We fit out lecture rooms and conference halls, where people sit for up to two hours and take notes without a table. We need an upholstered chair with two arms and a writing tablet that folds away.

1. Volume: 20,000 chairs a year.
2. Sitters weigh up to 110 kg. Under 1,100 N on the seat, also 100 mm from its front edge, the chair needs a margin of 1.5 against yield. The back must take 560 N, and either arm 750 N pressed down anywhere on it.
3. It must not tip over when a 60 kg sitter in the middle of the seat pushes back with 150 N at the middle of the backrest.
4. Seat: 440 to 480 mm high at the middle, unloaded, and at least 420 mm wide and 370 mm deep. Padding on seat and back at least 20 mm thick at the middle.
5. Each place in a row is 750 mm wide. The chair must stay within it with the tablet in use, folded away and on the way between.
6. The tablet is on the sitter's left. It measures at least 300 mm across the lap and 200 mm front to back at its deepest, with its top 650 to 720 mm above the floor.
7. With someone seated, the tablet carries 285 N on its centre line, 100 mm in from its free end, without lasting damage.
8. The tablet folds clear of the sitter's way out and stays there. One hand works it, with 30 N at most at its edge.
9. Mass: 10.5 kg at most, as staff carry the chairs by hand.
10. Use is indoors, on carpet and on hard floors that must not be scratched.

The maker is a contract furniture shop that bends and welds tube and upholsters. Its panel press can curve a sheet in one direction only.

## Design

**What the loads ask**

Three load cases matter. The first is a heavy sitter on the front of the seat. The second is a sitter pushing back. The third is an elbow on the tablet, which hangs far from anything that can hold it. The 750 mm place decides how the tablet may fold.

**Legs and seat frame**

I start with the push on the back. It acts about 0.66 m above the floor, so 150 N gives 99 Nm. A 600 N sitter over the middle of the frame, about 50 mm behind mid-seat, resists with 600 N times the distance to the rear feet. Upright legs under a compact seat frame, 92 mm behind the middle, would give 55 Nm, and the chair would go over. Legs splayed to 213 mm would give about 128 Nm without counting the chair's own weight.

That is enough behind, but not in front. Someone who leans on the tablet's front edge while the chair is empty would press about 160 mm ahead of such feet. There 285 N makes 46 Nm against 21 from the chair's own 100 N, and it would tip forward. So the legs splay to 283 mm, which leaves 26 Nm against 28. The rear legs splay as far as the front ones, so that one hoop fits both sides and one glide all four legs. Their feet stay under the back, and give 170 Nm against the push.

Each side is one inverted U of oval steel tube, 30 x 15 x 1.2 mm, bent the flat way at a 42 mm radius. Two 18 x 2 mm crossmembers are welded inside the hoops. Two L-shaped supports of the same oval tube sit on the crossmembers, and each is seat rail and back upright in one piece.

With 1,100 N at 100 mm from the front edge, the front crossmember takes about 1,400 N. That is 700 N a side at 84 mm from the leg, over a section modulus of 363 mm³: 162 MPa. A front foot then carries about 430 N at 169 mm from the crossmember, which bends the leg to 430 x 169 / 395 = 184 MPa. A sitter who rocks back onto the rear feet puts at most about 600 N on each, or 257 MPa, still below yield. On the back, 560 N puts 280 N on each upright, and 280 x 245 / 395 gives 174 MPa. All this is S355, which yields at 355 MPa.

**A dished seat from a press that bends one way**

A flat board would be simpler, but I want a hollow across the seat and a roll at the front edge, for two-hour use. The press can form only one of these. So the veneers are glued up over the front roll as a 27 mm blank, and the router cuts the dish, leaving 8 mm, or 5 to 6 mm at the side edges. The back curves one way only, so its 6 mm board is pressed directly.

Both pads carry 25 mm of moulded polyurethane foam. The cloth is glued, wrapped round the board and stapled. A polypropylene undercover hides the seat's hem. Its posts and bearers pass the load down to the seat tabs and rails. The back's shroud snaps into the board on six split pegs.

**Arms that also carry the tablet**

The crossmembers' open ends become sockets, reamed to 14.2 mm. Each arm is a loop of 14 mm steel rod whose ends enter 55 mm deep. The 0.2 mm of play lets it rock only 0.2 degrees, and an M6 screw in each socket keeps it from sliding out.

The tablet's 285 N acts 273 mm from the foot of the front post. That makes 78 Nm, and if that post took it all, 78,000 / 269 = 290 MPa. A 14 x 2 tube would save about half of each core's mass, but it would reach 391 MPa, past yield. It would also have to turn an elbow of only 1.25 diameters, where tube flattens. The cores stay solid, and I accept their mass, so it is saved on the oval tube. One core serves both sides. Polypropylene is moulded over it, with a left and a right tool.

**Getting the tablet out of the way within 750 mm**

A single hinge along the arm is the obvious choice. The tablet reaches 337 mm inboard of the pin, so laying it over outward would sweep a total width of about 940 mm. A single upright pivot swings it almost as far into the next place.

I use two axes instead. The hand lifts the inner edge, and the tablet tips 89 degrees about a fore-and-aft pin until it stands on edge. It then swings up to 180 degrees, forward and down, about a pivot that now lies level, and hangs outside the arm. The chair is about 677 mm wide with the tablet stowed, and about 690 mm at the widest moment.

The 8 mm pin runs through a U bracket of 4 mm steel. A short bar welds the bracket to the front post, and a square tie joins its cheeks. On the pin turns a die-cast block with an upright journal, and a die-cast support turns on the journal and carries the tablet.

In use, the support rests on the bracket's web, 47 mm inboard of the pin. The full load presses there with 285 x 237 / 47 = 1,440 N. Only an 11 mm strip of tablet lies outboard of the pin, so an elbow hardly ever lifts it. Two lugs on the support lie against the front cheek and bar the swing. Without them the level tablet could turn out over the neighbour.

When the tablet is tipped, two tails on the block meet the tie. Its weight is then outboard of the pin and holds it there. A 6 mm ball running in a curved groove ends the swing.

Two disc springs in series, each pressed from 1.8 to 1.25 mm, clamp the support with about 1,050 N between an acetal bush and a nylon washer. With friction of 0.2 on mean radii of 14.5 and 11 mm, the brake is about 5.4 Nm, or 17 N at the far edge. Even a 1 kg tablet with its centre 150 mm out pulls only 1.5 Nm, so it stays where the hand leaves it. The pivot screw tightens on the journal's end, so the fitter can't set the brake wrongly. A thrust washer keyed to a flat on the journal keeps the swing from turning the springs and screw.

**Making it at 20,000 a year**

- Tubes and rods are cut and CNC-bent, with one radius for each tube part. The frame is MIG-welded in a jig, and the sockets are reamed afterwards, because welding moves them. Then it is powder coated with the sockets masked.
- The bracket is stamped and bent in a progressive die, then reamed in line for the pin.
- Block and support are pressure die cast in A380. They need draft and even walls, and the die forms the groove.
- The tablet is ABS, with a 3 mm skin and thinner ribs. Arms, covers, glides, plugs and the swivel bush are also injection moulded, so they too need draft.
- Screws, T-nuts, staples, pin and clip, pin bushes, springs, ball and plain washers are bought.

**Order of assembly**

Weld and coat the frame, then press in plugs and glides. Press the T-nuts into the boards, glue on foam and cloth, and staple. Screw the seat on through its undercover. Screw the back to the uprights with the holes in sight, then snap on the shroud. Plug in the arms and screw them; the left core has had the hinge bracket welded on before its plastic was moulded. Build the tablet joint on the bench, fasten the tablet to it, and hang it in the bracket with pin and clip.

**Check against the brief**

1. Volume: met; the processes and tooling suit 20,000 a year.
2. Strength: met by the sums for tubes and rods. Under the seat load the frame's worst is 184 MPa, a margin of 1.9, and the back's is 174. An arm pressed at its outer front end sees at most 750 N x 70 mm, or 195 MPa. Boards and welds have no sum yet: their stresses must be worked out, and load tests must confirm them.
3. Tipping: met, 170 Nm against 99.
4. Seat: the height is met at 472 mm, with room for the tolerances of foam and frame. Legs 10 mm longer would put it at 482, 2 mm too high. Size is met at about 458 x 408 mm, and padding at 25 mm.
5. Width: met, about 690 mm at most. The swinging tablet reaches about 376 mm from the chair's middle, so the chair has to stand slightly to the sitter's right in its place.
6. Tablet: met, 348 x 230 mm, with its top 672 to 678 mm up. Its front edge slants, so an A4 pad overhangs at the narrow inner end.
7. Tablet load: the post holds at 290 MPa; castings, welds and tablet are to be tested. The full load can close the disc springs, and the free end then dips. The rating doesn't cover the free corner, where the ribs come close to yield.
8. Folding: the movement is met. The hand force, about 20 N with the tablet's weight, is to be tested.
9. Mass: not shown yet. The model's volumes give 10.2 kg, only 0.3 kg under the limit. With a 1.5 mm wall on the oval tube it would be 10.8 kg, mainly because of the solid cores. The 1.2 mm wall takes 0.16 kg/m off 3.5 m of tube, or 0.56 kg. Weld beads, glue and paint come on top and have to be added up before release. A finished chair has to be weighed too, as foam and wood vary.
10. Floors: met, with polyethylene glides.

Two more weak spots remain. Tipped up or stowed, the tablet is a long lever on its stop: 100 N at its far edge puts up to about 1,700 N on each tail. What that does to tails and pin must be calculated before the die is cut. And an empty chair only just stands if someone leans on the tablet's front edge, about 90 mm ahead of the feet: 285 N there makes 26 Nm against 28 from the chair, and more than about 310 N tips it forward. The chair's centre of mass, taken here as midway between the feet, has to be found from the model first. Then this has to be tested on an empty chair, and the feet, some 30 mm ahead of the seat, must not trip anyone.

design.py (build123d, millimetres) builds the pieces and their assembly, and ends with product, the parts list, where each made piece names the folder of its shop programs. Its other words: bodies: what moves as one, the first standing still; joins: how the copies of a body hold; joints: a tree, each at 0 in the pose drawn; after: joints that move first; holds_by: the pair that keeps a setting, or hand, or load; stops: copies that meet at the end of a range; order: each copy with the way it comes from, and how far; show: about six seconds of the product at work; carries: the load of its use; yearly: how many are made in a year; spec: the ratings, loads, sizes and flows of such a product. Part 1 of 2:

FILE: design.py
"""Upholstered conference chair with loop arms and a folding writing tablet."""
from cmath import rect
from collections import namedtuple
from functools import cache
from math import atan2, copysign, cos, degrees, radians, sin, tan

from build123d import *


# Frame
OVAL_W, OVAL_H, OVAL_WALL, HOOP_BEND, SUPPORT_BEND = 30, 15, 1.2, 42, 55
FOOT_X, FOOT_Y, HOOP_Y, HOOP_H, SPLAY = 257.5, 283, 92.4, 482, 1
CROSS_D, CROSS_WALL, CROSS_HALF, CROSS_Z, PITCH = 18, 2, 261, 426, 1.5  # the seat slopes back by PITCH
CRANK_IN, CRANK_OUT, CRANK_BEND, DISH = 32, 180, 60, 6  # the crossmembers dip under the dished seat
RAIL_X, RAIL_FRONT, RAIL_REAR, UPRIGHT, LEAN = 209, -115, 185, 250, 12
SOLE, PLUG_HEAD, STEM, STEM_WALL, STEM_PLAY, STEM_GRIP = 5, 2.5, 18, 2, 0.3, 0.25  # glides and plugs
TAB_W, TAB_T, TAB_R, TAB_REACH, TAB_END, CLEAR_M6 = 22, 3, 4, 17, 9, 6.6  # the seat is screwed to tabs beside the crossmembers
RAKE = degrees(atan2(FOOT_Y - HOOP_Y, HOOP_H))
CROSS_Y = (FOOT_Y - CROSS_Z * tan(radians(RAKE)) - (OVAL_H + CROSS_D) / 2 / cos(radians(RAKE))) / cos(radians(PITCH))
CRANK = (CRANK_OUT - CRANK_IN) * tan(radians(DISH))
RAIL_Z = (CROSS_D + OVAL_H) / 2

# Pads. A form lists the (length, degrees) of its flats and arcs, from the middle to the side, the front and the rear.
# Corners are half of the flat board: (across, along, radius).
Form = namedtuple("Form", "side front rear")
Pad = namedtuple("Pad", "corners board crown ply edge wrap depth cover_edge")
SEAT_PLY, BACK_PLY, FOAM, CLOTH, EASE = 8, 6, 25, 1, 2.5
COVER_WALL, RIM, RIM_PLAY, BACK_WASHER_T, HEAD_HOLE = 2, 1.5, 0.4, 1.6, 15
SEAT = Pad(corners=[(0, -258, 1500), (215, -254, 78), (228, -100, 900), (223, 128, 92), (0, 156, 900)],
           board=Form([(2 * CRANK_IN, DISH), (200, 0)], [(115, 0), (115, -27), (75, 0)], [(190, 0)]),
           crown=Form([(110, 10), (55, 0), (50, -20), (60, 0)], [(110, 0), (140, -30), (70, 0)], [(90, 0), (60, -16), (50, 0)]),
           ply=SEAT_PLY, edge=17, wrap=22, depth=1.8, cover_edge=3)
BACK = Pad(corners=[(0, -163, 700), (95, -155, 120), (168, -133, 100), (235, -135, 22), (229, 130, 88), (0, 182, 600)],
           board=Form([(145, 19), (8, 0), (35, -19), (90, 0)], [(210, 0)], [(210, 0)]),
           crown=Form([(160, 19), (70, -30), (50, 0)], [(90, 0), (80, -10), (40, 0)], [(90, 0), (80, -10), (40, 0)]),
           ply=BACK_PLY, edge=15, wrap=30, depth=CLOTH + OVAL_H, cover_edge=12)
SEAT_BLANK = (-5, 22)  # the seat board is dished from a deeper blank, and keeps two level rims of its face
SEAT_SCREW_U, BACK_SCREW_V, BACK_UP = 165, (-105, 0), 227
NUT_D, NUT_H, NUT_FLANGE, NUT_T, BOSS_D, BOSS_BORE, BEARER = 7.5, 7, 19, 1.2, 16, 9, (3, 150)
STAPLES, STAPLE_W, STAPLE_LEG, STAPLE_WIRE, STAPLE_INSET = 60, 10, 6, 0.6, 7
PEG_D, PEG_WALL, PEG_BARB, PEG_TIP, PEG_SLOT = 15, 1.4, 0.25, 3, (3, 14)  # the shroud snaps into the back board
PEG_HOLES = [(0, 125), (0, -115), *[(u, v) for u in (188, -188) for v in (60, -85)]]

# Arms
ROD, SPIGOT, ROD_BEND, LEAD_IN = 14, 55, 17.5, 1.5  # the steel core, whose ends plug into the crossmembers
SOCKET_D, SOCKET_L = 14.2, SPIGOT + 3  # reamed, so that an arm does not rock
POST, ARM_X, ARM_LEAN, ARM_Y, ARM_H, ARCH = 20, 278, 2, 134, 206, 13
ELBOW_R, CORNER_R, ARCH_R, ARM_SCREW_X, SKIN_REACH = 14, 22, 500, 246, ARM_X - CROSS_HALF - 0.5
# The pad's sections: how far from the crest, how far it spreads outward, half its depth, how square its outer side is
ARM_PAD = [*[(s, 27, 10.7, 2.8) for s in (0, 24, 48, 72, 92, 108)], (120, 26.5, 10.7, 2.8), (130, 24, 10.7, 2.7),
           (140, 18, 10.7, 2.2), (150, 13, 10.7, 2), (158, 10.8, 10.4, 2), (166, 9.3, 9.3, 2)]
HOLLOW, HOLLOW_H, PAD_WALL = [(23.5, 118, 8), (13, 136, 2), (9, 136, 1)], 50, 3
PROP_D, PROP_UP, PROP_Y = 3, 135, 45  # the marks of the pins that centre the core in the mould
SPIGOT_Y = CROSS_Y + (ROD - SOCKET_D) / 2  # a level screw, in the rod's neutral layer, draws it to the side of its socket

# Tablet and its two-axis joint
HINGE_AT, TOE_OUT, LIFT, TIP, SWING = (290, -200, 173), 3, 1, 89, 180
TABLET = [(25, -180, 8), (25, 52, 34), (-314, 52, 8), (-323, -119, 10)]
TABLET_T, LEDGES, LEDGE_W, LEDGE_H = 15, [(-132, -62), (-40, 10)], 3, 2.5
TABLET_WALL, RIB, RIB_PITCH, SCREW_BOSS, SCREW_PILOT, PILOT_DEPTH, SCREW_CLEAR = 3, 1.8, 32, 8.5, 3.3, 13, 4.8
TABLET_SCREWS = [(i * RIB_PITCH, j * RIB_PITCH) for i, j in ((-2, 0), (-2, -1), (-7, 0), (-6, -3))]
PIN_D, PIN_PLAY, PIN_HEAD, PIN_HEAD_H, CLIP_D, CLIP_T, PIN_END = 8, 0.1, 11, 2.5, 7, 0.9, 3
BUSH_D, BUSH_L, BUSH_FLANGE, FLANGE_T, END_PLAY = 10, 7, 15, 1, 0.2
BRACKET_T, BRACKET_GAP, BRACKET_BEND, WEB_X, WEB_LOW, CHEEK_TOP, CHEEK_OUT = 4, 42, 4, -45, 10, 33, 24
CHEEK = [(WEB_X + 9, WEB_LOW, 3), (-17, -6, 14), (9, -10, 20), (CHEEK_OUT, 0, 14), (CHEEK_OUT, CHEEK_TOP, 20)]  # (x, z, radius)
TIE, TIE_X, TIE_Z = 14, -17.5, 15.5
STUB_X, STUB_Z, STUB_W, STUB_H, STUB_FOOT, STUB_WELD = -19, 16, 12, 20, 168, 5
BLOCK_W, EAR_R, POCKET_L, POCKET_W, TAIL_L, TAIL_W, TAIL_Z, TAIL_SLOPE = 40.2, 8.5, 9.5, 22, 17.5, 7.5, -13.5, 35
PIVOT_X, PIVOT_D, DISC_D, DISC_Z, DISC_T, JOURNAL_D, JOURNAL_FLAT = -14, 8, 39, 34, 6, 14.4, 6
SLEEVE_BORE, SLEEVE_D, BALL_D, BALL_R, GROOVE_PLAY = 14.6, 16.6, 6, 14, 0.3
FORK = [(24, 25, 23), (-236, 11, 11), (-236, -11, 11), (-72, -18, 6), (-208, -91, 11), (-198, -111, 11), (-30, -42, 60), (24, -42, 6)]
FORK_T, FORK_WALL, FLOOR, TAPER_X, TAPER, HUB_T, HUB_D, SEAT_T, HEAD_BORE = 18, 3, 2.5, -45, 3.2, 5.5, 48, 5, 9
LUG_X, LUG_W, LUG_L, LUG_H, LUG_PLAY, REST_L, REST_W = 18.5, 7, 10, 9, 0.3, 5, 28
WASHER_D, NYLON_T, WASHER_T, CAP_D, CAP_T = 28, 2.5, 2.5, 24, 2
SPRING_D, SPRING_BORE, SPRING_T, SPRING_H = 28, 14.2, 1, 1.25  # DIN 2093 B28, 1.8 high when free; the pair presses with about 1050 N
JOURNAL_H = FLANGE_T + HUB_T + NYLON_T + WASHER_T + 2 * SPRING_H  # the pivot screw is tightened on its end, which sets the springs
CHEEK_Y, FORK_Z = BRACKET_GAP / 2 + BRACKET_T, DISC_Z + FLANGE_T
CLIP_AT = 2 * CHEEK_Y + CLIP_T + 0.3


def trace(folds, s, h):
    """Where a bent sheet carries the point s along it and h above it."""
    spot, way = 0j, 1
    for length, angle in folds:
        run = min(s, length)
        turn = rect(1, radians(angle) * run / length)
        spot += way * ((turn - 1) * length / radians(angle) / 1j if angle else run)
        way, s = way * turn, s - run
    spot += way * complex(s, h)
    return spot.real, spot.imag


def bent(form, u, v, h=0):
    y, h = trace(form.rear if v > 0 else form.front, abs(v), h)
    x, z = trace(form.side, abs(u), h)
    return Vector(x if u >= 0 else -x, y if v >= 0 else -y, z)


def on_board(pad, u, v, h):
    at = bent(pad.board, u, v, h)
    return Plane(at, bent(pad.board, u + 0.01, v, h) - at, bent(pad.board, u, v, h + 1) - at).location


def fold_edges(folds, point):
    edges, s = [], 0
    for length, angle in folds:
        a, b, c = point(s), point(s + length / 2), point(s + length)
        edges.append(Edge.make_three_point_arc(a, b, c) if angle else Edge.make_line(a, c))
        s += length
    return edges


def layer(form, low, high):
    """What lies between two heights over a form."""
    under, over = (Wire(fold_edges(form.front, lambda s: bent(form, 0, -s, h)) + fold_edges(form.rear, lambda s: bent(form, 0, s, h))) for h in (low, high))
    ends = [Edge.make_line(a, b) for a, b in zip(*(w.vertices().sort_by(Axis.Y)[::len(w.edges())] for w in (under, over)))]
    half = Solid.sweep(Face(Wire([*under.edges(), *over.edges(), *ends])), Wire(fold_edges(form.side, lambda s: bent(form, s, 0))))
    return half + half.mirror(Plane.YZ)


def rounded(points, radii, close=False):
    with BuildLine(mode=Mode.PRIVATE) as line:
        FilletPolyline(*points, radius=radii, close=close)
    return line.wire()


def shape(corners, grow=0):
    """A face with rounded corners (x, y, radius), listed anticlockwise, and grown all round."""
    spots, points, radii = [Vector(x, y) for x, y, _ in corners], [], []
    for k, spot in enumerate(spots):
        a, b = (spots[k - 1] - spot).normalized(), (spots[(k + 1) % len(spots)] - spot).normalized()
        points.append(spot + (b - a).cross(Vector(0, 0, grow)) / (1 - a.dot(b)))
        radii.append(max(corners[k][2] + (grow if b.cross(a).Z > 0 else -grow), 1))
    face = Face(rounded(points, radii, close=True))
    return face if face.normal_at().Z > 0 else -face


def both_sides(corners):
    return corners + [(-u, v, r) for u, v, r in corners[-2:0:-1]]


def blank(pad, grow=0):
    return shape(both_sides(pad.corners), grow)


def plan(pad, grow=0):
    """The outline of a pad's foam, which stands a little beyond its board."""
    return shape(both_sides([(*tuple(bent(pad.board, u, v, pad.ply / 2))[:2], r) for u, v, r in pad.corners]), EASE + grow)


def rim_edges(body, z):
    """The edges in which a body's walls end, away from its flat end at z."""
    walls = [f for f in body.faces() if abs(f.normal_at().Z) < 0.1]
    return [e for f in walls for e in f.edges() if all(abs(v.Z - z) > 1 for v in e.vertices())]


HOOP_PATH = [(0, -FOOT_Y + SOLE * sin(radians(RAKE)), SOLE * cos(radians(RAKE))), (0, -HOOP_Y, HOOP_H)]
HOOP_PATH += [(x, -y, z) for x, y, z in HOOP_PATH[::-1]]
CROSS_PATH = [(-CROSS_HALF, 0, 0), (-CRANK_OUT, 0, 0), (-CRANK_IN, 0, -CRANK)]
CROSS_PATH += [(-x, y, z) for x, y, z in CROSS_PATH[::-1]]
UPRIGHT_AT = Pos(0, RAIL_REAR, 0) * Rot(90 - LEAN, 0, 0)  # y runs up the upright, z toward the sitter
SUPPORT_PATH = [(0, RAIL_FRONT, 0), (0, RAIL_REAR, 0), tuple((UPRIGHT_AT * Pos(0, UPRIGHT)).position)]

# Places. All above the legs is placed on the deck, the sloping plane through the ends of the crossmembers.
DECK = Pos(0, CROSS_Y * sin(radians(PITCH)) * tan(radians(RAKE)), CROSS_Z) * Rot(-PITCH, 0, 0)
HOOPS = [Rot(0, 0, a) * Pos(FOOT_X, 0, OVAL_W / 2 * sin(radians(SPLAY))) * Rot(0, -SPLAY, 0) for a in (0, 180)]
FEET = [hoop * Rot(0, 0, a) * Pos(HOOP_PATH[0]) * Rot(-RAKE, 0, 0) for hoop in HOOPS for a in (0, 180)]
RAILS = [Pos(x, 0, RAIL_Z) for x in (RAIL_X, -RAIL_X)]
RAIL_TOP = RAIL_Z + OVAL_H / 2
SEAT_AT = Pos(0, 0, RAIL_TOP + COVER_WALL + SEAT.depth + SEAT_PLY / 2 - (RAIL_X - OVAL_H / 2 - CRANK_IN) * tan(radians(DISH)) + 0.3)
BACK_AT = Pos(0, 0, RAIL_Z) * UPRIGHT_AT * Pos(0, BACK_UP, (OVAL_H + BACK_PLY) / 2 + CLOTH - bent(BACK.board, RAIL_X, 0).Z)
SEAT_HOLES = [(s * SEAT_SCREW_U, t * (CROSS_Y - TAB_REACH)) for s in (1, -1) for t in (1, -1)]
BACK_HOLES = [(s * (2 * RAIL_X - bent(BACK.board, RAIL_X, 0).X), v) for s in (1, -1) for v in BACK_SCREW_V]
SEAT_DROP = (SEAT_AT.position.Z + CRANK) * cos(radians(DISH)) - CROSS_D / 2  # from the middle of the board to the top of a crossmember
TABS = [SEAT_AT * on_board(SEAT, u, v, -SEAT_DROP) * Rot(0, 0, copysign(90, v)) for u, v in SEAT_HOLES]
SEAT_SCREWS = [at * Rot(180, 0, 0) for at in TABS]
BACK_SCREWS = [BACK_AT * on_board(BACK, u, v, -BACK_PLY / 2 - BACK.depth) * Rot(180, 0, 0) for u, v in BACK_HOLES]
ARM_SCREWS = [Pos(s * ARM_SCREW_X, t * (CROSS_Y - CROSS_D / 2)) * Rot(t * 90, 0, 0) for s in (1, -1) for t in (1, -1)]
ARM_AT = Pos(ARM_X, 0) * Rot(0, ARM_LEAN, 0)
HINGE = Pos(HINGE_AT) * Rot(PITCH, 0, TOE_OUT) * Rot(0, LIFT, 0)  # level fore and aft; the inner edge stands LIFT high, against play and sag
FORK_AT = HINGE * Pos(PIVOT_X, 0, FORK_Z)
BALL_AT = Pos(0, BALL_R, FLANGE_T / 2)
PIN_AT = HINGE * Pos(0, -CHEEK_Y) * Rot(90, 0, 0)
BUSHES = [HINGE * Rot(s * 90, 0, 0) * Pos(0, 0, BRACKET_GAP / 2 - FLANGE_T - END_PLAY) for s in (1, -1)]
PEGS = [bent(BACK.board, u, v, BACK_PLY / 2) for u, v in PEG_HOLES]

# The holes of the tubes, each in its own piece's frame, with z out of the tube
CROSS_HOLES = [Pos(0, -CROSS_Y) * at for at in ARM_SCREWS[::2]]
SUPPORT_HOLES = [RAILS[0].inverse() * at for at in BACK_SCREWS[:2]]
SOCKETS = [Pos(s * CROSS_HALF, 0) * Rot(0, s * 90, 0) for s in (1, -1)]
CORE_HOLES = [ARM_AT.inverse() * at * Pos(0, 0, (SOCKET_D - CROSS_D) / 2) for at in ARM_SCREWS[:2]]


def arm_path(reach):
    """An arm's centre line: the loop lies in the plane x = 0, and its ends turn in to the crossmembers."""
    half = [(-reach * cos(radians(ARM_LEAN)), -SPIGOT_Y, -reach * sin(radians(ARM_LEAN))), (0, -SPIGOT_Y, 0), (0, -ARM_Y, ARM_H)]
    return half + [(0, 0, ARM_H + ARCH)] + [(x, -y, z) for x, y, z in half[::-1]]


CORE_PATH, CORE_BENDS = arm_path(ARM_X - CROSS_HALF + SPIGOT), [ROD_BEND, CORNER_R, ARCH_R, CORNER_R, ROD_BEND]
SKIN_PATH = rounded(arm_path(SKIN_REACH), [ELBOW_R, *CORE_BENDS[1:-1], ELBOW_R])
PROPS = [SKIN_PATH @ (0.5 + s * PROP_Y / SKIN_PATH.length) for s in (1, -1)]
POST_RAKE = degrees(atan2(ARM_Y - SPIGOT_Y, ARM_H))
POST_AT = ARM_AT * Pos(0, -SPIGOT_Y) * Rot(POST_RAKE, 0, 0) * Pos(0, 0, STUB_FOOT)
# The stub runs from the front post to the bracket's rear cheek, opposite the tie and clear of the pin
STUB_START = HINGE * Pos(STUB_X, CHEEK_Y, STUB_Z)
STUB_AIM = (POST_AT.inverse() * STUB_START).position
STUB_END = POST_AT * Rot(0, 0, degrees(atan2(STUB_AIM.X, -STUB_AIM.Y))) * Pos(0, -ROD / 2)
STUB_AT = Plane(STUB_START.position, Plane(STUB_END).x_dir, STUB_END.position - STUB_START.position).location
STUB_CUTS = [Plane(STUB_AT.inverse() * at * Rot(-90, 0, 0)) for at in (STUB_START, STUB_END)]


def oval_tube(points, radius):
    path = rounded(points, radius)
    with BuildPart() as tube:
        with BuildSketch(Plane(path @ 0, (1, 0, 0), path % 0)):
            SlotOverall(OVAL_W, OVAL_H)
            offset(amount=-OVAL_WALL, mode=Mode.SUBTRACT)
        sweep(path=path)
    return tube.part


def round_bar(path, d):
    with BuildPart() as bar:
        with BuildSketch(Plane(path @ 0, z_dir=path % 0)):
            Circle(d / 2)
        sweep(path=path)
    return bar.part


def make_leg_hoop():
    return oval_tube(HOOP_PATH, HOOP_BEND)


def make_crossmember():
    path = rounded(CROSS_PATH, CRANK_BEND)
    with BuildPart() as cross:
        add(round_bar(path, CROSS_D))
        add(round_bar(path, CROSS_D - 2 * CROSS_WALL), mode=Mode.SUBTRACT)
        with Locations(*SOCKETS):
            Hole(SOCKET_D / 2, SOCKET_L)
        with Locations(*CROSS_HOLES):
            Hole(CLEAR_M6 / 2, CROSS_D / 2)
    return cross.part


def make_seat_tab():
    with BuildPart() as tab:
        with BuildSketch():
            with Locations((TAB_REACH / 2, 0)):
                RectangleRounded(TAB_REACH + 2 * TAB_END, TAB_W, TAB_R)
            Circle(CLEAR_M6 / 2, mode=Mode.SUBTRACT)
        extrude(amount=TAB_T)
    return tab.part


def make_back_support():
    with BuildPart() as support:
        add(oval_tube(SUPPORT_PATH, SUPPORT_BEND))
        with Locations(*SUPPORT_HOLES):
            Hole(CLEAR_M6 / 2, OVAL_H + 1)
    return support.part


def tube_stopper(head, rake):
    """The stem's ribs grip the 27.6 x 12.6 bore of the oval tube."""
    flat, bore = OVAL_W - OVAL_H, OVAL_H / 2 - OVAL_WALL
    reach = bore + STEM_GRIP - 1
    ribs = [(i * flat / 2, s * reach) for i in (-1, -1 / 3, 1 / 3, 1) for s in (1, -1)] + [(s * (flat / 2 + reach), 0) for s in (1, -1)]
    with BuildPart() as stopper:
        with BuildSketch():
            SlotOverall(OVAL_W, OVAL_H)
        extrude(amount=-2 * head, taper=3)
        split(bisect_by=Plane(Pos(0, 0, -head) * Rot(rake, 0, 0)))
        fillet(stopper.faces().sort_by(Axis.Z)[0].edges(), 1)
        with BuildSketch():
            SlotCenterToCenter(flat, 2 * (bore - STEM_PLAY))
        extrude(amount=STEM, taper=1)
        with BuildSketch(Plane.XY.offset(STEM)):
            SlotCenterToCenter(flat, 2 * (bore - STEM_PLAY - STEM_WALL))
        extrude(amount=-STEM, taper=1, mode=Mode.SUBTRACT)
        with Locations(*ribs):
            Cone(1, 0.85, STEM - 4, align=(Align.CENTER, Align.CENTER, Align.MIN))
        with Locations(*[(x, y, STEM - 4) for x, y in ribs]):
            Cone(0.85, 0.2, 3, align=(Align.CENTER, Align.CENTER, Align.MIN))
    return stopper.part


def make_glide():
    return tube_stopper(SOLE, RAKE)


def make_tube_plug():
    return tube_stopper(PLUG_HEAD, 0)


def board(pad, holes):
    """Curved plywood, routed to its outline."""
    with BuildPart() as part:
        add(layer(pad.board, -pad.ply / 2, pad.ply / 2))
        extrude(plan(pad, -EASE), 100, both=True, mode=Mode.INTERSECT)
        with Locations(*[on_board(pad, u, v, 0) for u, v in holes]):
            Hole(NUT_D / 2, pad.ply)
    return part.part


def make_seat_board():
    with BuildPart() as part:
        add(board(SEAT, SEAT_HOLES))
        add(layer(SEAT.board._replace(side=[(CROSS_HALF, 0)]), *SEAT_BLANK), mode=Mode.INTERSECT)
    return part.part


def make_back_board():
    with BuildPart() as part:
        add(board(BACK, BACK_HOLES))
        with Locations(*PEGS):
            Hole(PEG_D / 2, 2 * BACK_PLY)
    return part.part


def cushion(pad, grow=0):
    """The upholstered shape, on walls that reach far below the board."""
    with BuildPart() as body:
        extrude(Pos(0, 0, -70) * plan(pad, grow), 150)
        add(Pos(0, 0, pad.ply / 2 + FOAM) * layer(pad.crown, grow, 150), mode=Mode.SUBTRACT)
        fillet(rim_edges(body.part, -70), pad.edge + grow)
    return body.part


def behind(pad, h):
    """All that lies behind a height over the board, and 25 beyond its edge."""
    box = plan(pad).bounding_box()
    with BuildPart() as part:
        with Locations(box.center()):
            Box(box.size.X + 50, box.size.Y + 50, 200)
        add(layer(pad.board, h, h + 1), mode=Mode.SUBTRACT)
    return part.solids().sort_by(Axis.Z)[0]


def foam(pad):
    # Moulded to its curved shape, where a cut slab would be bent by the board and rounded by the cloth
    with BuildPart() as part:
        add(cushion(pad))
        add(behind(pad, pad.ply / 2), mode=Mode.SUBTRACT)
    return part.part


def stuffing(pad, opening):
    """What the cloth is drawn over, and the opening that it leaves behind the board."""
    with BuildPart() as part:
        add(cushion(pad))
        add(behind(pad, -pad.ply / 2) - Solid.extrude(Pos(0, 0, -100) * opening, (0, 0, 200)), mode=Mode.SUBTRACT)
    return part.part

def hem_edge(pad):
    """The back's hem lies under the uprights, and is notched for their screws."""
    with BuildSketch() as opening:
        add(plan(pad, -pad.wrap))
        if pad is BACK:
            with Locations(*[(0, v) for v in BACK_SCREW_V]):
                SlotCenterToCenter(2 * RAIL_X, NUT_D)
    return opening.face()


def cloth(pad):
    with BuildPart() as part:
        add(cushion(pad, CLOTH))
        add(behind(pad, -pad.ply / 2 - CLOTH), mode=Mode.SUBTRACT)
        walls = [e for f in part.faces() if abs(f.normal_at().Z) < 0.1 for e in f.edges()]
        fillet([e for f in part.faces() if f.normal_at().Z < -0.5 for e in f.edges() if e in walls], CLOTH)
        add(stuffing(pad, hem_edge(pad)), mode=Mode.SUBTRACT)
    return part.part


def make_seat_foam():
    return foam(SEAT)


def make_back_foam():
    return foam(BACK)


def make_seat_cloth():
    return cloth(SEAT)


def make_back_cloth():
    return cloth(BACK)

def tray(pad, wall):
    """A cover's inside (wall = 0) or outside, with walls that reach far above its rim."""
    top = bent(pad.board, pad.corners[-2][0], 0).Z + 10
    with BuildPart() as body:
        extrude(Pos(0, 0, top) * plan(pad, CLOTH + RIM_PLAY + 1 + wall), -70 - top, taper=0.8)
        add(behind(pad, -pad.ply / 2 - pad.depth - wall), mode=Mode.SUBTRACT)
        fillet(rim_edges(body.part, top), pad.cover_edge - COVER_WALL + wall)
    return body.part


def cover(pad):
    with BuildPart() as part:
        add(tray(pad, COVER_WALL))
        add(behind(pad, RIM - pad.ply / 2), mode=Mode.INTERSECT)
        add(tray(pad, 0), mode=Mode.SUBTRACT)
    return part.part


def make_undercover():
    # Four hollow posts stand on the tabs and two bearers on the rails, and all reach up to the board
    posts = [(bent(SEAT.board, u, v, -SEAT_PLY).X, v + copysign(TAB_REACH / 2, v)) for u, v in SEAT_HOLES]
    top, height = Plane.XY.offset(bent(SEAT.board, SEAT_SCREW_U, 0).Z), SEAT_DROP + TAB_T
    with BuildPart() as props:
        with BuildSketch(top):
            with Locations(*posts):
                SlotCenterToCenter(TAB_REACH, BOSS_D, rotation=90)
        extrude(amount=-height, taper=1)
        for x in (RAIL_X - 6.5, 6.5 - RAIL_X):
            with Locations((x, RAIL_FRONT + 5 + BEARER[1] / 2, RAIL_TOP - SEAT_AT.position.Z)):
                Box(*BEARER, 10, align=(Align.CENTER, Align.CENTER, Align.MIN))
        add(layer(SEAT.board, TAB_T - SEAT_DROP, -SEAT_PLY / 2), mode=Mode.INTERSECT)
    with BuildPart() as part:
        add(cover(SEAT))
        add(props.part)
        with BuildSketch(top):
            with Locations(*posts):
                SlotCenterToCenter(TAB_REACH, BOSS_BORE, rotation=90)
        extrude(amount=-height, taper=-1, mode=Mode.SUBTRACT)
    return part.part


def peg():
    """A split peg, whose barb catches on the board's front face at z = 0."""
    root, neck, bore = -BACK_PLY - BACK.depth - COVER_WALL / 2, PEG_D / 2, PEG_D / 2 - PEG_WALL
    with BuildPart() as part:
        with BuildSketch(Plane.XZ):
            Polygon((bore - 0.3, root), (neck + 0.2, root), (neck, -BACK_PLY), (neck, 0), (neck + PEG_BARB, 0.1), (neck - 0.3, PEG_TIP), (bore, PEG_TIP), align=None)
        revolve(axis=Axis.Z)
        with BuildSketch(Plane.XY.offset(PEG_TIP)):
            Rectangle(PEG_SLOT[0], 2 * PEG_D)
            Rectangle(2 * PEG_D, PEG_SLOT[0])
        extrude(amount=-PEG_SLOT[1], taper=1.5, mode=Mode.SUBTRACT)
    return part.part


def make_shroud():
    floor = bent(BACK.board, RAIL_X, 0, -BACK_PLY / 2 - BACK.depth).Z
    with BuildPart() as part:
        add(cover(BACK))
        with BuildSketch(Plane.XY.offset(floor)):
            with Locations(*[(x, BACK.corners[2][1]) for x in (RAIL_X, -RAIL_X)]):
                Rectangle(OVAL_W + 1, 60)  # the uprights enter here
        extrude(amount=30, taper=-2, mode=Mode.SUBTRACT)
        with Locations(*[BACK_AT.inverse() * at for at in BACK_SCREWS]):
            Hole(HEAD_HOLE / 2, 2 * COVER_WALL)
        add([Pos(at) * peg() for at in PEGS])
    return part.part


def pad_side(half_width, half_depth, n):
    """One side of the arm pad's section, from its top to its bottom."""
    turns = [radians(a) for a in (12, 45, 90, 135, 168)]
    points = [(half_width * sin(a) ** (2 / n), copysign(abs(cos(a)) ** (2 / n), cos(a)) * half_depth) for a in turns]
    out = copysign(1, half_width)
    return Edge.make_spline([(0, half_depth), *points, (0, -half_depth)], tangents=[(out, -0.03), (-out, -0.03)])


def arm_pad(inset=0):
    sections = []
    for s, spread, half, fullness in [(-s, *rest) for s, *rest in ARM_PAD[:0:-1]] + ARM_PAD:
        t = 0.5 + s / SKIN_PATH.length
        sides = [pad_side(spread - inset, half - inset, fullness), pad_side(inset - half, half - inset, 2)]
        sections.append(Plane(SKIN_PATH @ t, (1, 0, 0), SKIN_PATH % t) * Wire(sides))
    return Solid.make_loft(sections)


def arm_body():
    """Pins from both halves of the mould hold the core at the posts, and from the inner half under the pad."""
    on_post = [Pos(0, -s * SPIGOT_Y) * Rot(s * POST_RAKE, 0, 0) * Pos(0, 0, PROP_UP) for s in (1, -1)]
    props = [(at.position, side) for at in on_post for side in (1, -1)] + [(at, -1) for at in PROPS]
    with BuildPart() as arm:
        add(round_bar(SKIN_PATH, POST))
        add(arm_pad())
        with Locations(*[Pos(at) * Rot(0, side * 90 - ARM_LEAN, 0) * Pos(0, 0, ROD / 2 - 1) for at, side in props]):
            Cone(PROP_D / 2, PROP_D / 2 + 0.2, ROD / 2, align=(Align.CENTER, Align.CENTER, Align.MIN), mode=Mode.SUBTRACT)
    return arm.part


def arm_hollow():
    # The pad is cored out from straight below
    outline = shape(HOLLOW + [(x, -y, r) for x, y, r in HOLLOW[::-1]])
    end = ARM_Y + PAD_WALL
    side = [(end, 0, 1), (end, ARM_H, CORNER_R), (0, ARM_H + ARCH, ARCH_R), (-end, ARM_H, CORNER_R), (-end, 0, 1)]
    with BuildPart() as hollow:
        extrude(Plane.YZ * shape(side), 2 * POST)
        add(arm_pad(PAD_WALL))
        extrude(Pos(0, 0, ARM_H) * Rot(0, -ARM_LEAN, 0) * Pos(0, 0, -HOLLOW_H) * outline, HOLLOW_H + 2 * ARCH, taper=0.6, mode=Mode.INTERSECT)
        for at in PROPS:  # two lands of the slide bear on the core, opposite the pins
            with BuildSketch(Pos(at) * Rot(0, -ARM_LEAN, 0) * Pos(ROD / 2 + 1, 0, -1)):
                Rectangle(2 * PROP_D, PROP_D)
            extrude(amount=(Rot(0, ARM_LEAN, 0) * Pos(Vector(0, 0, ARM_H) - at)).position.Z + 1 - HOLLOW_H, taper=-1)
    return hollow.part


def arm_rod():
    return round_bar(rounded(CORE_PATH, CORE_BENDS), ROD)


def make_arm_core():
    with BuildPart() as core:
        add(arm_rod())
        chamfer([e for f in core.faces().filter_by(GeomType.PLANE) for e in f.edges()], LEAD_IN)
        with Locations(*CORE_HOLES):
            Hole(3, ROD + 1)  # M6
    return core.part


@cache
def make_right_arm():
    with BuildPart() as arm:
        add(arm_body())
        add([arm_rod(), arm_hollow()], mode=Mode.SUBTRACT)
    return arm.part


def welded_stub():
    """The stub on the left arm's core, with the welds that fill the flares between the two."""
    return ARM_AT.inverse() * STUB_AT * Pos(0, 0, STUB_WELD) * make_hinge_stub()


def make_left_arm():
    with BuildPart() as arm:
        add(make_right_arm())
        add(welded_stub(), mode=Mode.SUBTRACT)
    return arm.part


def make_hinge_stub():
    with BuildPart() as stub:
        Box(STUB_W, STUB_H, 200)
        split(bisect_by=STUB_CUTS[0])
        split(bisect_by=STUB_CUTS[1], keep=Keep.BOTTOM)
    return stub.part


def make_hinge_tie():
    """It joins the cheeks, and stops the block's tails when tipped; it is welded on the three sides away from the block."""
    with BuildPart() as tie:
        Box(TIE, BRACKET_GAP, TIE)
    return tie.part


def make_hinge_bracket():
    """When writing, the tablet's support rests on the web."""
    ends = [(WEB_X - BRACKET_T, z) for z in (WEB_LOW, CHEEK_TOP)]
    with BuildPart() as bracket:
        with BuildSketch(Plane.XZ):
            with BuildLine():
                FilletPolyline(ends[0], *[(x, z) for x, z, _ in CHEEK], ends[1], radius=[r for *_, r in CHEEK])
                Line(*ends)
            make_face()
            Circle((PIN_D + PIN_PLAY) / 2, mode=Mode.SUBTRACT)
        extrude(amount=BRACKET_GAP, both=True)
        with BuildSketch():
            with Locations((WEB_X + 2 * BRACKET_GAP, 0)):
                RectangleRounded(4 * BRACKET_GAP + 2 * BRACKET_T, 2 * CHEEK_Y, BRACKET_BEND + BRACKET_T)
                RectangleRounded(4 * BRACKET_GAP, BRACKET_GAP, BRACKET_BEND, mode=Mode.SUBTRACT)
        extrude(amount=BRACKET_GAP, both=True, mode=Mode.INTERSECT)
    return bracket.part


def block_casting():
    """A hollow box round the pin, under a disc with the journal. A tail under each ear meets the tie's lower edge when tipped."""
    neck = Plane.XY.offset(DISC_Z - DISC_T)
    top, stop = neck.origin.Z, (Rot(0, -TIP, 0) * Pos(TIE_X + TIE / 2, 0, TIE_Z - TIE / 2)).position
    with BuildPart() as block:
        with BuildSketch(Plane.XZ):
            Circle(EAR_R)
            Rectangle(2 * DISC_D, top, align=(Align.CENTER, Align.MIN))
        extrude(amount=BLOCK_W, both=True)
        with BuildSketch(neck) as box:
            RectangleRounded(2 * EAR_R + 2 * top * tan(radians(0.8)), BLOCK_W, 2.5)
        extrude(amount=-top - 2 * EAR_R, taper=0.8, mode=Mode.INTERSECT)
        with BuildSketch(neck) as tail:
            with Locations(*[(stop.X - (top - stop.Z) * tan(radians(1.5)), s * (POCKET_W + TAIL_W) / 2) for s in (1, -1)]):
                RectangleRounded(TAIL_L, TAIL_W, 1.5, align=(Align.MIN, Align.CENTER))
        extrude(amount=TAIL_Z - top, taper=1.5)
        split(bisect_by=Plane(Rot(0, -TAIL_SLOPE, 0) * Pos(0, 0, -EAR_R - 2)))
        with BuildSketch(neck):
            RectangleRounded(POCKET_L, POCKET_W, 1)
        extrude(amount=TAIL_Z - top, taper=-1.5, mode=Mode.SUBTRACT)
        with BuildSketch(neck):
            add([box.sketch_local, tail.sketch_local])
            with Locations((PIVOT_X, 0)):
                Circle(DISC_D / 2)
        extrude(amount=DISC_T, taper=2)
        with Locations((PIVOT_X, 0, DISC_Z)):
            Cone(JOURNAL_D / 2, JOURNAL_D / 2 - 0.3, JOURNAL_H, align=(Align.CENTER, Align.CENTER, Align.MIN))
            with Locations(Pos(JOURNAL_FLAT, 0, JOURNAL_H - 2 * SPRING_H - WASHER_T - 1) * Rot(0, -1.5, 0)):  # keys the thrust washer
                Box(JOURNAL_D, JOURNAL_D, JOURNAL_H, align=(Align.MIN, Align.CENTER, Align.MIN), mode=Mode.SUBTRACT)
            with Locations(BALL_AT):
                Sphere(BALL_D / 2, mode=Mode.SUBTRACT)
    return block.part


def make_swivel_block():
    with BuildPart() as block:
        add(block_casting())
        Cylinder(BUSH_D / 2, 2 * BLOCK_W, rotation=(90, 0, 0), mode=Mode.SUBTRACT)
        with Locations((PIVOT_X, 0, DISC_Z)):
            Hole(PIVOT_D / 2, 2 * JOURNAL_H)  # M8
    return block.part


def make_swivel_bush():
    """The support turns on it; the stop ball, in its flange, holds it to the block."""
    with BuildPart() as bush:
        with BuildSketch():
            Circle(DISC_D / 2)
            with Locations((0, BALL_R)):
                Circle(BALL_D / 2 + 0.1, mode=Mode.SUBTRACT)
        extrude(amount=FLANGE_T)
        with BuildSketch():
            Circle(SLEEVE_D / 2)
        extrude(amount=HUB_T, taper=0.5)
        with BuildSketch():
            Circle(SLEEVE_BORE / 2)
        extrude(amount=HUB_T, taper=0.5, mode=Mode.SUBTRACT)
    return bush.part


def make_thrust_washer():
    with BuildPart() as part:
        with BuildSketch():
            Circle(SPRING_BORE / 2)
            with Locations((JOURNAL_FLAT + 0.1, 0)):
                Rectangle(WASHER_D, WASHER_D, align=(Align.MAX, Align.CENTER), mode=Mode.INTERSECT)
        bore = extrude(amount=WASHER_T, mode=Mode.PRIVATE)
        Cylinder(WASHER_D / 2, WASHER_T, align=(Align.CENTER, Align.CENTER, Align.MIN))
        add(bore, mode=Mode.SUBTRACT)
    return part.part


def under_fork(h):
    """All below a height over the support's underside, which rises toward the prongs' tips."""
    with BuildPart() as part:
        with BuildSketch(Plane.XZ):
            Polygon((50, -30), (50, h), (TAPER_X, h), (TAPER_X - 250, h + 250 * tan(radians(TAPER))), (TAPER_X - 250, -30), align=None)
        extrude(amount=200, both=True)
    return part.part


def make_tablet_support():
    groove, short = BALL_D / 2 + GROOVE_PLAY, degrees(GROOVE_PLAY / BALL_R)
    top, rest_x = Plane.XY.offset(FORK_T), WEB_X - BRACKET_T / 2 - PIVOT_X
    with BuildSketch(mode=Mode.PRIVATE) as pockets:
        add(shape(FORK, -FORK_WALL))
        Circle(HUB_D / 2, mode=Mode.SUBTRACT)
        with Locations((-LUG_X, 0), (0, -HUB_D / 3)):  # no slivers between hub and rim
            Rectangle(HUB_D, HUB_D, align=(Align.MIN, Align.MIN), mode=Mode.SUBTRACT)
        with Locations((-LUG_X, -HUB_D), (rest_x, 0)):  # ribs over the inner lug and the rest
            Rectangle(FORK_WALL, 2 * HUB_D, mode=Mode.SUBTRACT)
        for x, y in TABLET_SCREWS[2:]:
            SlotCenterPoint((x / 2, y / 2), (x * 1.1, y * 1.1), FLOOR, mode=Mode.SUBTRACT)
        with Locations(*TABLET_SCREWS[:2]):
            Circle(HEAD_BORE / 2 + FORK_WALL, mode=Mode.SUBTRACT)
        with Locations(*TABLET_SCREWS[2:]):
            Circle(1.5 * HEAD_BORE, mode=Mode.SUBTRACT)
    with BuildPart() as fork:
        extrude(top * shape(FORK), -FORK_T - 1, taper=2)
        add(under_fork(0), mode=Mode.SUBTRACT)
        fillet(rim_edges(fork.part, FORK_T), 1)
        add(extrude(top * pockets.sketch, FLOOR - FORK_T, taper=3, mode=Mode.PRIVATE) - under_fork(FLOOR), mode=Mode.SUBTRACT)
        with BuildSketch(top):
            Circle(HUB_D / 2 - FORK_WALL)
        extrude(amount=HUB_T - FORK_T, taper=3, mode=Mode.SUBTRACT)
        fillet(fork.edges().filter_by_position(Axis.Z, HUB_T - 0.01, HUB_T + 0.01).filter_by(GeomType.CIRCLE), 2)
        with BuildSketch():  # two lugs lie against the bracket's front cheek, and bar the swing until the tablet is tipped up
            with Locations(*[(x, -CHEEK_Y - LUG_PLAY) for x in (LUG_X, -LUG_X)]):
                RectangleRounded(LUG_W, LUG_L, 1.8, align=(Align.CENTER, Align.MAX))
        extrude(amount=-LUG_H, taper=2)
        fillet(fork.edges().group_by(Axis.Z)[0], 1.2)
        with BuildSketch():  # rests on the bracket's web
            with Locations((rest_x, 0)):
                RectangleRounded(REST_L, REST_W, 1)
        extrude(amount=CHEEK_TOP - FORK_Z, taper=5)
        with BuildSketch():
            Circle(SLEEVE_D / 2 + 0.1)
        extrude(amount=FORK_T, taper=-1.5, mode=Mode.SUBTRACT)
        for d, depth in ((SCREW_CLEAR, SEAT_T), (HEAD_BORE, -FORK_T)):
            with BuildSketch(top.offset(-SEAT_T)):
                with Locations(*TABLET_SCREWS):
                    Circle(d / 2)
            extrude(amount=depth, taper=-2.5, mode=Mode.SUBTRACT)
        with BuildSketch(Plane.XZ.rotated((0, 0, 90 - short))):
            with Locations((BALL_R, -FLANGE_T / 2)):
                Circle(groove)
        revolve(axis=Axis((0, 0, 0), (0, 0, -1)), revolution_arc=SWING - 2 * short, mode=Mode.SUBTRACT)
        with Locations((0, 0, -FLANGE_T / 2)), PolarLocations(BALL_R, 2, 90 - short, 2 * short - SWING, endpoint=True):
            Sphere(groove, mode=Mode.SUBTRACT)
    return fork.part


def make_tablet():
    with BuildSketch(mode=Mode.PRIVATE) as pockets:
        add(shape(TABLET, -TABLET_WALL))
        with Locations(*[(-i * RIB_PITCH, 0) for i in range(10)]):
            Rectangle(RIB - 0.4, 1000, mode=Mode.SUBTRACT)
        with Locations(*[(0, -j * RIB_PITCH) for j in range(-1, 4)]):
            Rectangle(1000, RIB - 0.4, mode=Mode.SUBTRACT)
    with BuildPart() as tablet:
        extrude(shape(TABLET), TABLET_T, taper=1)
        fillet(tablet.faces().sort_by(Axis.Z)[-1].edges(), 1.5)
        extrude(pockets.sketch, TABLET_T - TABLET_WALL, taper=1, mode=Mode.SUBTRACT)
        with BuildSketch():
            with Locations(*TABLET_SCREWS):
                Circle(SCREW_BOSS / 2)
        extrude(amount=TABLET_T - TABLET_WALL, taper=-1)
        with Locations(*TABLET_SCREWS):
            Cone(SCREW_PILOT / 2 + 0.06, SCREW_PILOT / 2 - 0.06, PILOT_DEPTH, align=(Align.CENTER, Align.CENTER, Align.MIN), mode=Mode.SUBTRACT)
        Hole(PIVOT_D, 2.5)  # clears the head of the pivot screw
        with BuildSketch(Plane.XY.offset(TABLET_T)):
            for start, end in LEDGES:
                with Locations((TABLET[0][0] - 2 - LEDGE_W / 2, (start + end) / 2)):
                    SlotOverall(end - start, LEDGE_W, rotation=90)  # keeps a pen from rolling off the low edge
        extrude(amount=LEDGE_H, taper=10)
    return tablet.part


def screw(d, length, head_d, head_h, edge):
    with BuildPart() as part:
        Cylinder(head_d / 2, head_h, align=(Align.CENTER, Align.CENTER, Align.MIN))
        fillet(part.edges().sort_by(Axis.Z)[-1], edge)
        Cylinder(d / 2, length, align=(Align.CENTER, Align.CENTER, Align.MAX))
    return part.part


def washer(bore, outside, height):
    with BuildPart() as part:
        with BuildSketch():
            Circle(outside / 2)
            Circle(bore / 2, mode=Mode.SUBTRACT)
        extrude(amount=height)
    return part.part


def make_disc_spring():
    with BuildPart() as spring:
        with BuildSketch(Plane.XZ):
            Polygon((SPRING_D / 2, 0), (SPRING_D / 2, SPRING_T), (SPRING_BORE / 2, SPRING_H), (SPRING_BORE / 2, SPRING_H - SPRING_T), align=None)
        revolve(axis=Axis.Z)
    return spring.part


def make_hinge_pin():
    with BuildPart() as pin:
        add(screw(PIN_D, CLIP_AT + PIN_END, PIN_HEAD, PIN_HEAD_H, 2))
        add(Pos(0, 0, -CLIP_AT) * washer(CLIP_D, PIN_HEAD, CLIP_T + 0.05), mode=Mode.SUBTRACT)
    return pin.part


def make_pin_clip():
    with BuildPart() as clip:
        add(washer(CLIP_D, 2 * CLIP_D, CLIP_T))
        Box(CLIP_D, CLIP_D - 1, 2 * CLIP_D, align=(Align.MIN, Align.CENTER, Align.CENTER), mode=Mode.SUBTRACT)
    return clip.part


def make_pin_bush():
    with BuildPart() as bush:
        add(washer(PIN_D + PIN_PLAY, BUSH_FLANGE, FLANGE_T))
        add(Pos(0, 0, FLANGE_T - BUSH_L) * washer(PIN_D + PIN_PLAY, BUSH_D, BUSH_L))
    return bush.part

def make_t_nut():
    with BuildPart() as nut:
        add(washer(6, NUT_FLANGE, NUT_T))
        add(Pos(0, 0, NUT_T - NUT_H) * washer(6, NUT_D, NUT_H))
    return nut.part


def make_staple():
    with BuildPart() as staple:
        with BuildSketch(Plane.XZ):
            Rectangle(STAPLE_W, STAPLE_LEG, align=(Align.CENTER, Align.MIN))
            with Locations((0, STAPLE_WIRE)):
                Rectangle(STAPLE_W - 2 * STAPLE_WIRE, STAPLE_LEG, align=(Align.CENTER, Align.MIN), mode=Mode.SUBTRACT)
        extrude(amount=STAPLE_WIRE, both=True)
    return staple.part


def staple_places(pad):
    line = blank(pad, -STAPLE_INSET).outer_wire()
    spots = [(line @ t, line % t) for t in ((k + 0.5) / STAPLES for k in range(STAPLES))]
    return [on_board(pad, p.X, p.Y, -pad.ply / 2 - CLOTH) * Rot(0, 0, degrees(atan2(way.Y, way.X))) for p, way in spots]

if __name__ == "__main__":
    hoop, cross, support, glide, plug = make_leg_hoop(), make_crossmember(), make_back_support(), make_glide(), make_tube_plug()
    core, nut, staple, seat, back = make_arm_core(), make_t_nut(), make_staple(), DECK * SEAT_AT, DECK * BACK_AT
    right, fork = DECK * Rot(0, 0, 180) * ARM_AT, DECK * FORK_AT
    disc, cap = fork * Pos(0, 0, -FLANGE_T), fork * Pos(0, 0, JOURNAL_H - FLANGE_T)
    assembly = Compound(children=[
        *[at * hoop for at in HOOPS],  # Leg hoop
        *[DECK * Rot(0, 0, a) * Pos(0, CROSS_Y) * cross for a in (0, 180)],  # Crossmember
        *[DECK * at * make_seat_tab() for at in TABS],  # Seat tab
        *[DECK * at * support for at in RAILS],  # Back support
        *[at * glide for at in FEET],  # Glide
        *[DECK * at * Pos(SUPPORT_PATH[0]) * Rot(-90, 0, 0) * plug for at in RAILS],  # Tube plug
        seat * make_seat_board(),  # Seat board
        seat * make_seat_foam(),  # Seat foam
        seat * make_seat_cloth(),  # Seat cloth
        seat * make_undercover(),  # Undercover
        back * make_back_board(),  # Back board
        back * make_back_foam(),  # Back foam
        back * make_back_cloth(),  # Back cloth
        back * make_shroud(),  # Shroud
        *[seat * on_board(SEAT, u, v, SEAT_PLY / 2) * nut for u, v in SEAT_HOLES],  # T-nut
        *[back * on_board(BACK, u, v, BACK_PLY / 2) * nut for u, v in BACK_HOLES],  # T-nut
        *[seat * at * staple for at in staple_places(SEAT)],  # Staple
        *[back * at * staple for at in staple_places(BACK)],  # Staple
        *[DECK * at * screw(6, 25, 10.5, 3.3, 2.8) for at in SEAT_SCREWS],  # Seat screw
        *[DECK * at * washer(6.4, 12, BACK_WASHER_T) for at in BACK_SCREWS],  # Back washer
        *[DECK * at * Pos(0, 0, BACK_WASHER_T) * screw(6, 25, 10.5, 3.3, 2.8) for at in BACK_SCREWS],  # Back screw
        *[at * core for at in (DECK * ARM_AT, right)],  # Arm core
        DECK * ARM_AT * make_left_arm(),  # Left arm
        right * make_right_arm(),  # Right arm
        *[DECK * at * screw(6, 14, 10.5, 3.3, 2.8) for at in ARM_SCREWS],  # Arm screw
        DECK * STUB_AT * make_hinge_stub(),  # Hinge stub
        DECK * HINGE * make_hinge_bracket(),  # Hinge bracket
        DECK * HINGE * Pos(TIE_X, 0, TIE_Z) * make_hinge_tie(),  # Hinge tie
        DECK * PIN_AT * make_hinge_pin(),  # Hinge pin
        DECK * PIN_AT * Pos(0, 0, -CLIP_AT) * Rot(0, 0, 180) * make_pin_clip(),  # Pin clip
        *[DECK * at * make_pin_bush() for at in BUSHES],  # Pin bush
        DECK * HINGE * make_swivel_block(),  # Swivel block
        disc * make_swivel_bush(),  # Swivel bush
        disc * BALL_AT * Sphere(BALL_D / 2),  # Stop ball
        fork * make_tablet_support(),  # Tablet support
        fork * Pos(0, 0, HUB_T) * washer(15, WASHER_D, NYLON_T),  # Friction washer
        fork * Pos(0, 0, HUB_T + NYLON_T) * make_thrust_washer(),  # Thrust washer
        *[cap * Pos(0, 0, -SPRING_H) * Rot(a, 0, 0) * make_disc_spring() for a in (180, 0)],  # Disc spring
        cap * washer(8.4, CAP_D, CAP_T),  # Cap washer
        cap * Pos(0, 0, CAP_T) * screw(PIVOT_D, 20, 14, 4.4, 3.7),  # Pivot screw
        fork * Pos(0, 0, FORK_T) * make_tablet(),  # Tablet
        *[fork * Pos(x, y, FORK_T - SEAT_T) * Rot(180, 0, 0) * screw(4.2, 16, 8, 3.5, 1.4) for x, y in TABLET_SCREWS],  # Tablet screw
    ])


def made(name, material, finish):
    return {name: {"folder": name.lower().replace(" ", "_"), "material": material, "finish": finish}}


def copies(name, *numbers):
    return [f"{name}-{n}" for n in numbers]


def way(at, *direction):
    """A direction of a place on the deck, in the chair's frame."""
    return list((DECK * at * Pos(*direction)).position - (DECK * at).position)


def put(names, at, direction, travel):
    return {"put": names, "from": way(at, *direction), "travel": travel}


def upholster(name, pad, at, holes, nuts, staples):
    return [{"put": [f"{name} board-1"]},
            *[put([nut], at * on_board(pad, u, v, 0), UP, 20) for nut, (u, v) in zip(nuts, holes)],
            put([f"{name} foam-1"], at, UP, 100), put([f"{name} cloth-1"], at, UP, 120),  # its hem is then pulled round the board
            *[put([staple], at * place, DOWN, 20) for staple, place in zip(staples, staple_places(pad))]]


UP, DOWN, FLAT = (0, 0, 1), (0, 0, -1), Location()
STEEL, PAINT, PLASTIC, BLUE, BLACK_STEEL = "structural steel S355", "#17191d paint", "#1c1d21 plastic", "#161a2e fabric", "blackened steel"
product = {
    "name": "Conference chair with writing tablet",
    "yearly": 20000,
    "pieces": {
        **made("Leg hoop", STEEL, PAINT), **made("Crossmember", STEEL, PAINT), **made("Back support", STEEL, PAINT),
        **made("Seat tab", "mild steel S235", PAINT), **made("Glide", "HDPE", PLASTIC), **made("Tube plug", "HDPE", PLASTIC),
        **made("Seat board", "plywood", "beech"), **made("Seat foam", "foam", "#e6dfc3 foam"), **made("Seat cloth", "fabric", BLUE), **made("Undercover", "PP", PLASTIC),
        **made("Back board", "plywood", "beech"), **made("Back foam", "foam", "#e6dfc3 foam"), **made("Back cloth", "fabric", BLUE), **made("Shroud", "PP", PLASTIC),
        **made("Arm core", STEEL, PAINT), **made("Left arm", "PP", PLASTIC), **made("Right arm", "PP", PLASTIC),
        **made("Hinge stub", STEEL, PAINT), **made("Hinge bracket", STEEL, PAINT), **made("Hinge tie", STEEL, PAINT),
        **made("Swivel bush", "acetal (POM)", PLASTIC), **made("Thrust washer", STEEL, "zinc steel"),
        **made("Swivel block", "aluminium A380", PAINT), **made("Tablet support", "aluminium A380", PAINT), **made("Tablet", "ABS", "#2b2b2c plastic"),
        # The T-nuts hold by four prongs, which are left off
        "T-nut": {"bought": "T-nut M6x7", "material": "steel", "finish": "zinc steel", "grams": 3,
                  "threads": [{"male": False, "d": 6, "pitch": 1, "from": [0, 0, NUT_T], "to": [0, 0, NUT_T - NUT_H]}]},
        "Staple": {"bought": "upholstery staple 10x6", "material": "steel", "finish": "zinc steel", "grams": 0.1},
        # Seat, back, arm and pivot screws carry a thread-locking patch; those in T-nuts are tightened to 2.5 Nm only
        "Seat screw": {"bought": "ISO7380 M6x25", "finish": BLACK_STEEL},
        "Back washer": {"bought": "ISO7089 M6", "finish": BLACK_STEEL},
        "Back screw": {"bought": "ISO7380 M6x25", "finish": BLACK_STEEL},
        "Arm screw": {"bought": "ISO7380 M6x14", "finish": BLACK_STEEL},
        "Hinge pin": {"bought": "clevis pin 8x54 with groove for a clip", "material": "steel", "finish": BLACK_STEEL, "grams": 23},
        "Pin clip": {"bought": "DIN6799 7"},
        "Pin bush": {"bought": "flanged polymer plain bush 8x10x7", "material": "PA6", "finish": PLASTIC, "grams": 0.4},
        "Stop ball": {"bought": "BALL 6"},
        "Friction washer": {"bought": "NYLON M14"},
        "Disc spring": {"bought": "disc spring DIN 2093 B28", "material": "spring steel", "finish": BLACK_STEEL, "grams": 3.6},
        "Cap washer": {"bought": "large washer ISO 7093 M8", "material": "steel", "finish": "zinc steel", "grams": 6},
        "Pivot screw": {"bought": "ISO7380 M8x20"},
        "Tablet screw": {"bought": "TAPPING 4.2x16", "finish": BLACK_STEEL},
    },
    "bodies": {
        "frame": ["Leg hoop-1"],
        "block": ["Swivel block-1", "Swivel bush-1", "Stop ball-1", "Thrust washer-1", "Cap washer-1", "Pivot screw-1", *copies("Pin bush", 1, 2), *copies("Disc spring", 1, 2)],
        "tablet": ["Tablet support-1", "Friction washer-1", "Tablet-1", *copies("Tablet screw", 1, 2, 3, 4)],
    },
    "joins": [  # the welds are MIG, made before the powder coat; their beads are left off
        *[[f"{name}-{i}", f"Crossmember-{k}", "weld"] for name in ("Leg hoop", "Back support") for i in (1, 2) for k in (1, 2)],
        *[[f"Seat tab-{k + 1}", f"Crossmember-{k % 2 + 1}", "weld"] for k in range(4)],
        ["Hinge stub-1", "Arm core-1", "weld"], ["Hinge bracket-1", "Hinge stub-1", "weld"], ["Hinge tie-1", "Hinge bracket-1", "weld"],
        ["Left arm-1", "Arm core-1", "overmould"], ["Left arm-1", "Hinge stub-1", "overmould"], ["Right arm-1", "Arm core-2", "overmould"],
        *[[f"Glide-{k + 1}", f"Leg hoop-{k // 2 + 1}", "press"] for k in range(4)],
        *[[f"Tube plug-{k}", f"Back support-{k}", "press"] for k in (1, 2)],
        *[[f"T-nut-{k}", "Seat board-1" if k < 5 else "Back board-1", "press"] for k in range(1, 9)],
        *[[f"{pad} foam-1", f"{pad} {name}-1", "glue"] for pad in ("Seat", "Back") for name in ("board", "cloth")],
        ["Shroud-1", "Back board-1", "snap"],
        *[[f"Pin bush-{k}", "Swivel block-1", "press"] for k in (1, 2)],
    ],
    "joints": [
        # The tablet's weight keeps it on the stop at either end of the tip.
        {"name": "tip", "type": "hinge", "on": "frame", "moves": "block", "at": list((DECK * HINGE).position), "axis": way(HINGE, 0, 1, 0),
         "range": [0, TIP], "holds_by": "hand"},
        # The disc springs press the support between bush and friction washer. Its lugs leave the bracket's cheek only when it is tipped up.
        {"name": "swing", "type": "hinge", "on": "block", "moves": "tablet", "at": list((DECK * FORK_AT).position), "axis": way(FORK_AT, *UP),
         "range": [0, SWING], "after": {"tip": TIP}, "holds_by": ["Tablet support-1", "Swivel bush-1"]},
    ],
    "stops": [{"joint": "tip", "at": 0, "between": ["Tablet support-1", "Hinge bracket-1"]}, {"joint": "tip", "at": TIP, "between": ["Swivel block-1", "Hinge tie-1"]},
              *[{"joint": "swing", "at": a, "between": ["Tablet support-1", "Stop ball-1"]} for a in (0, SWING)]],
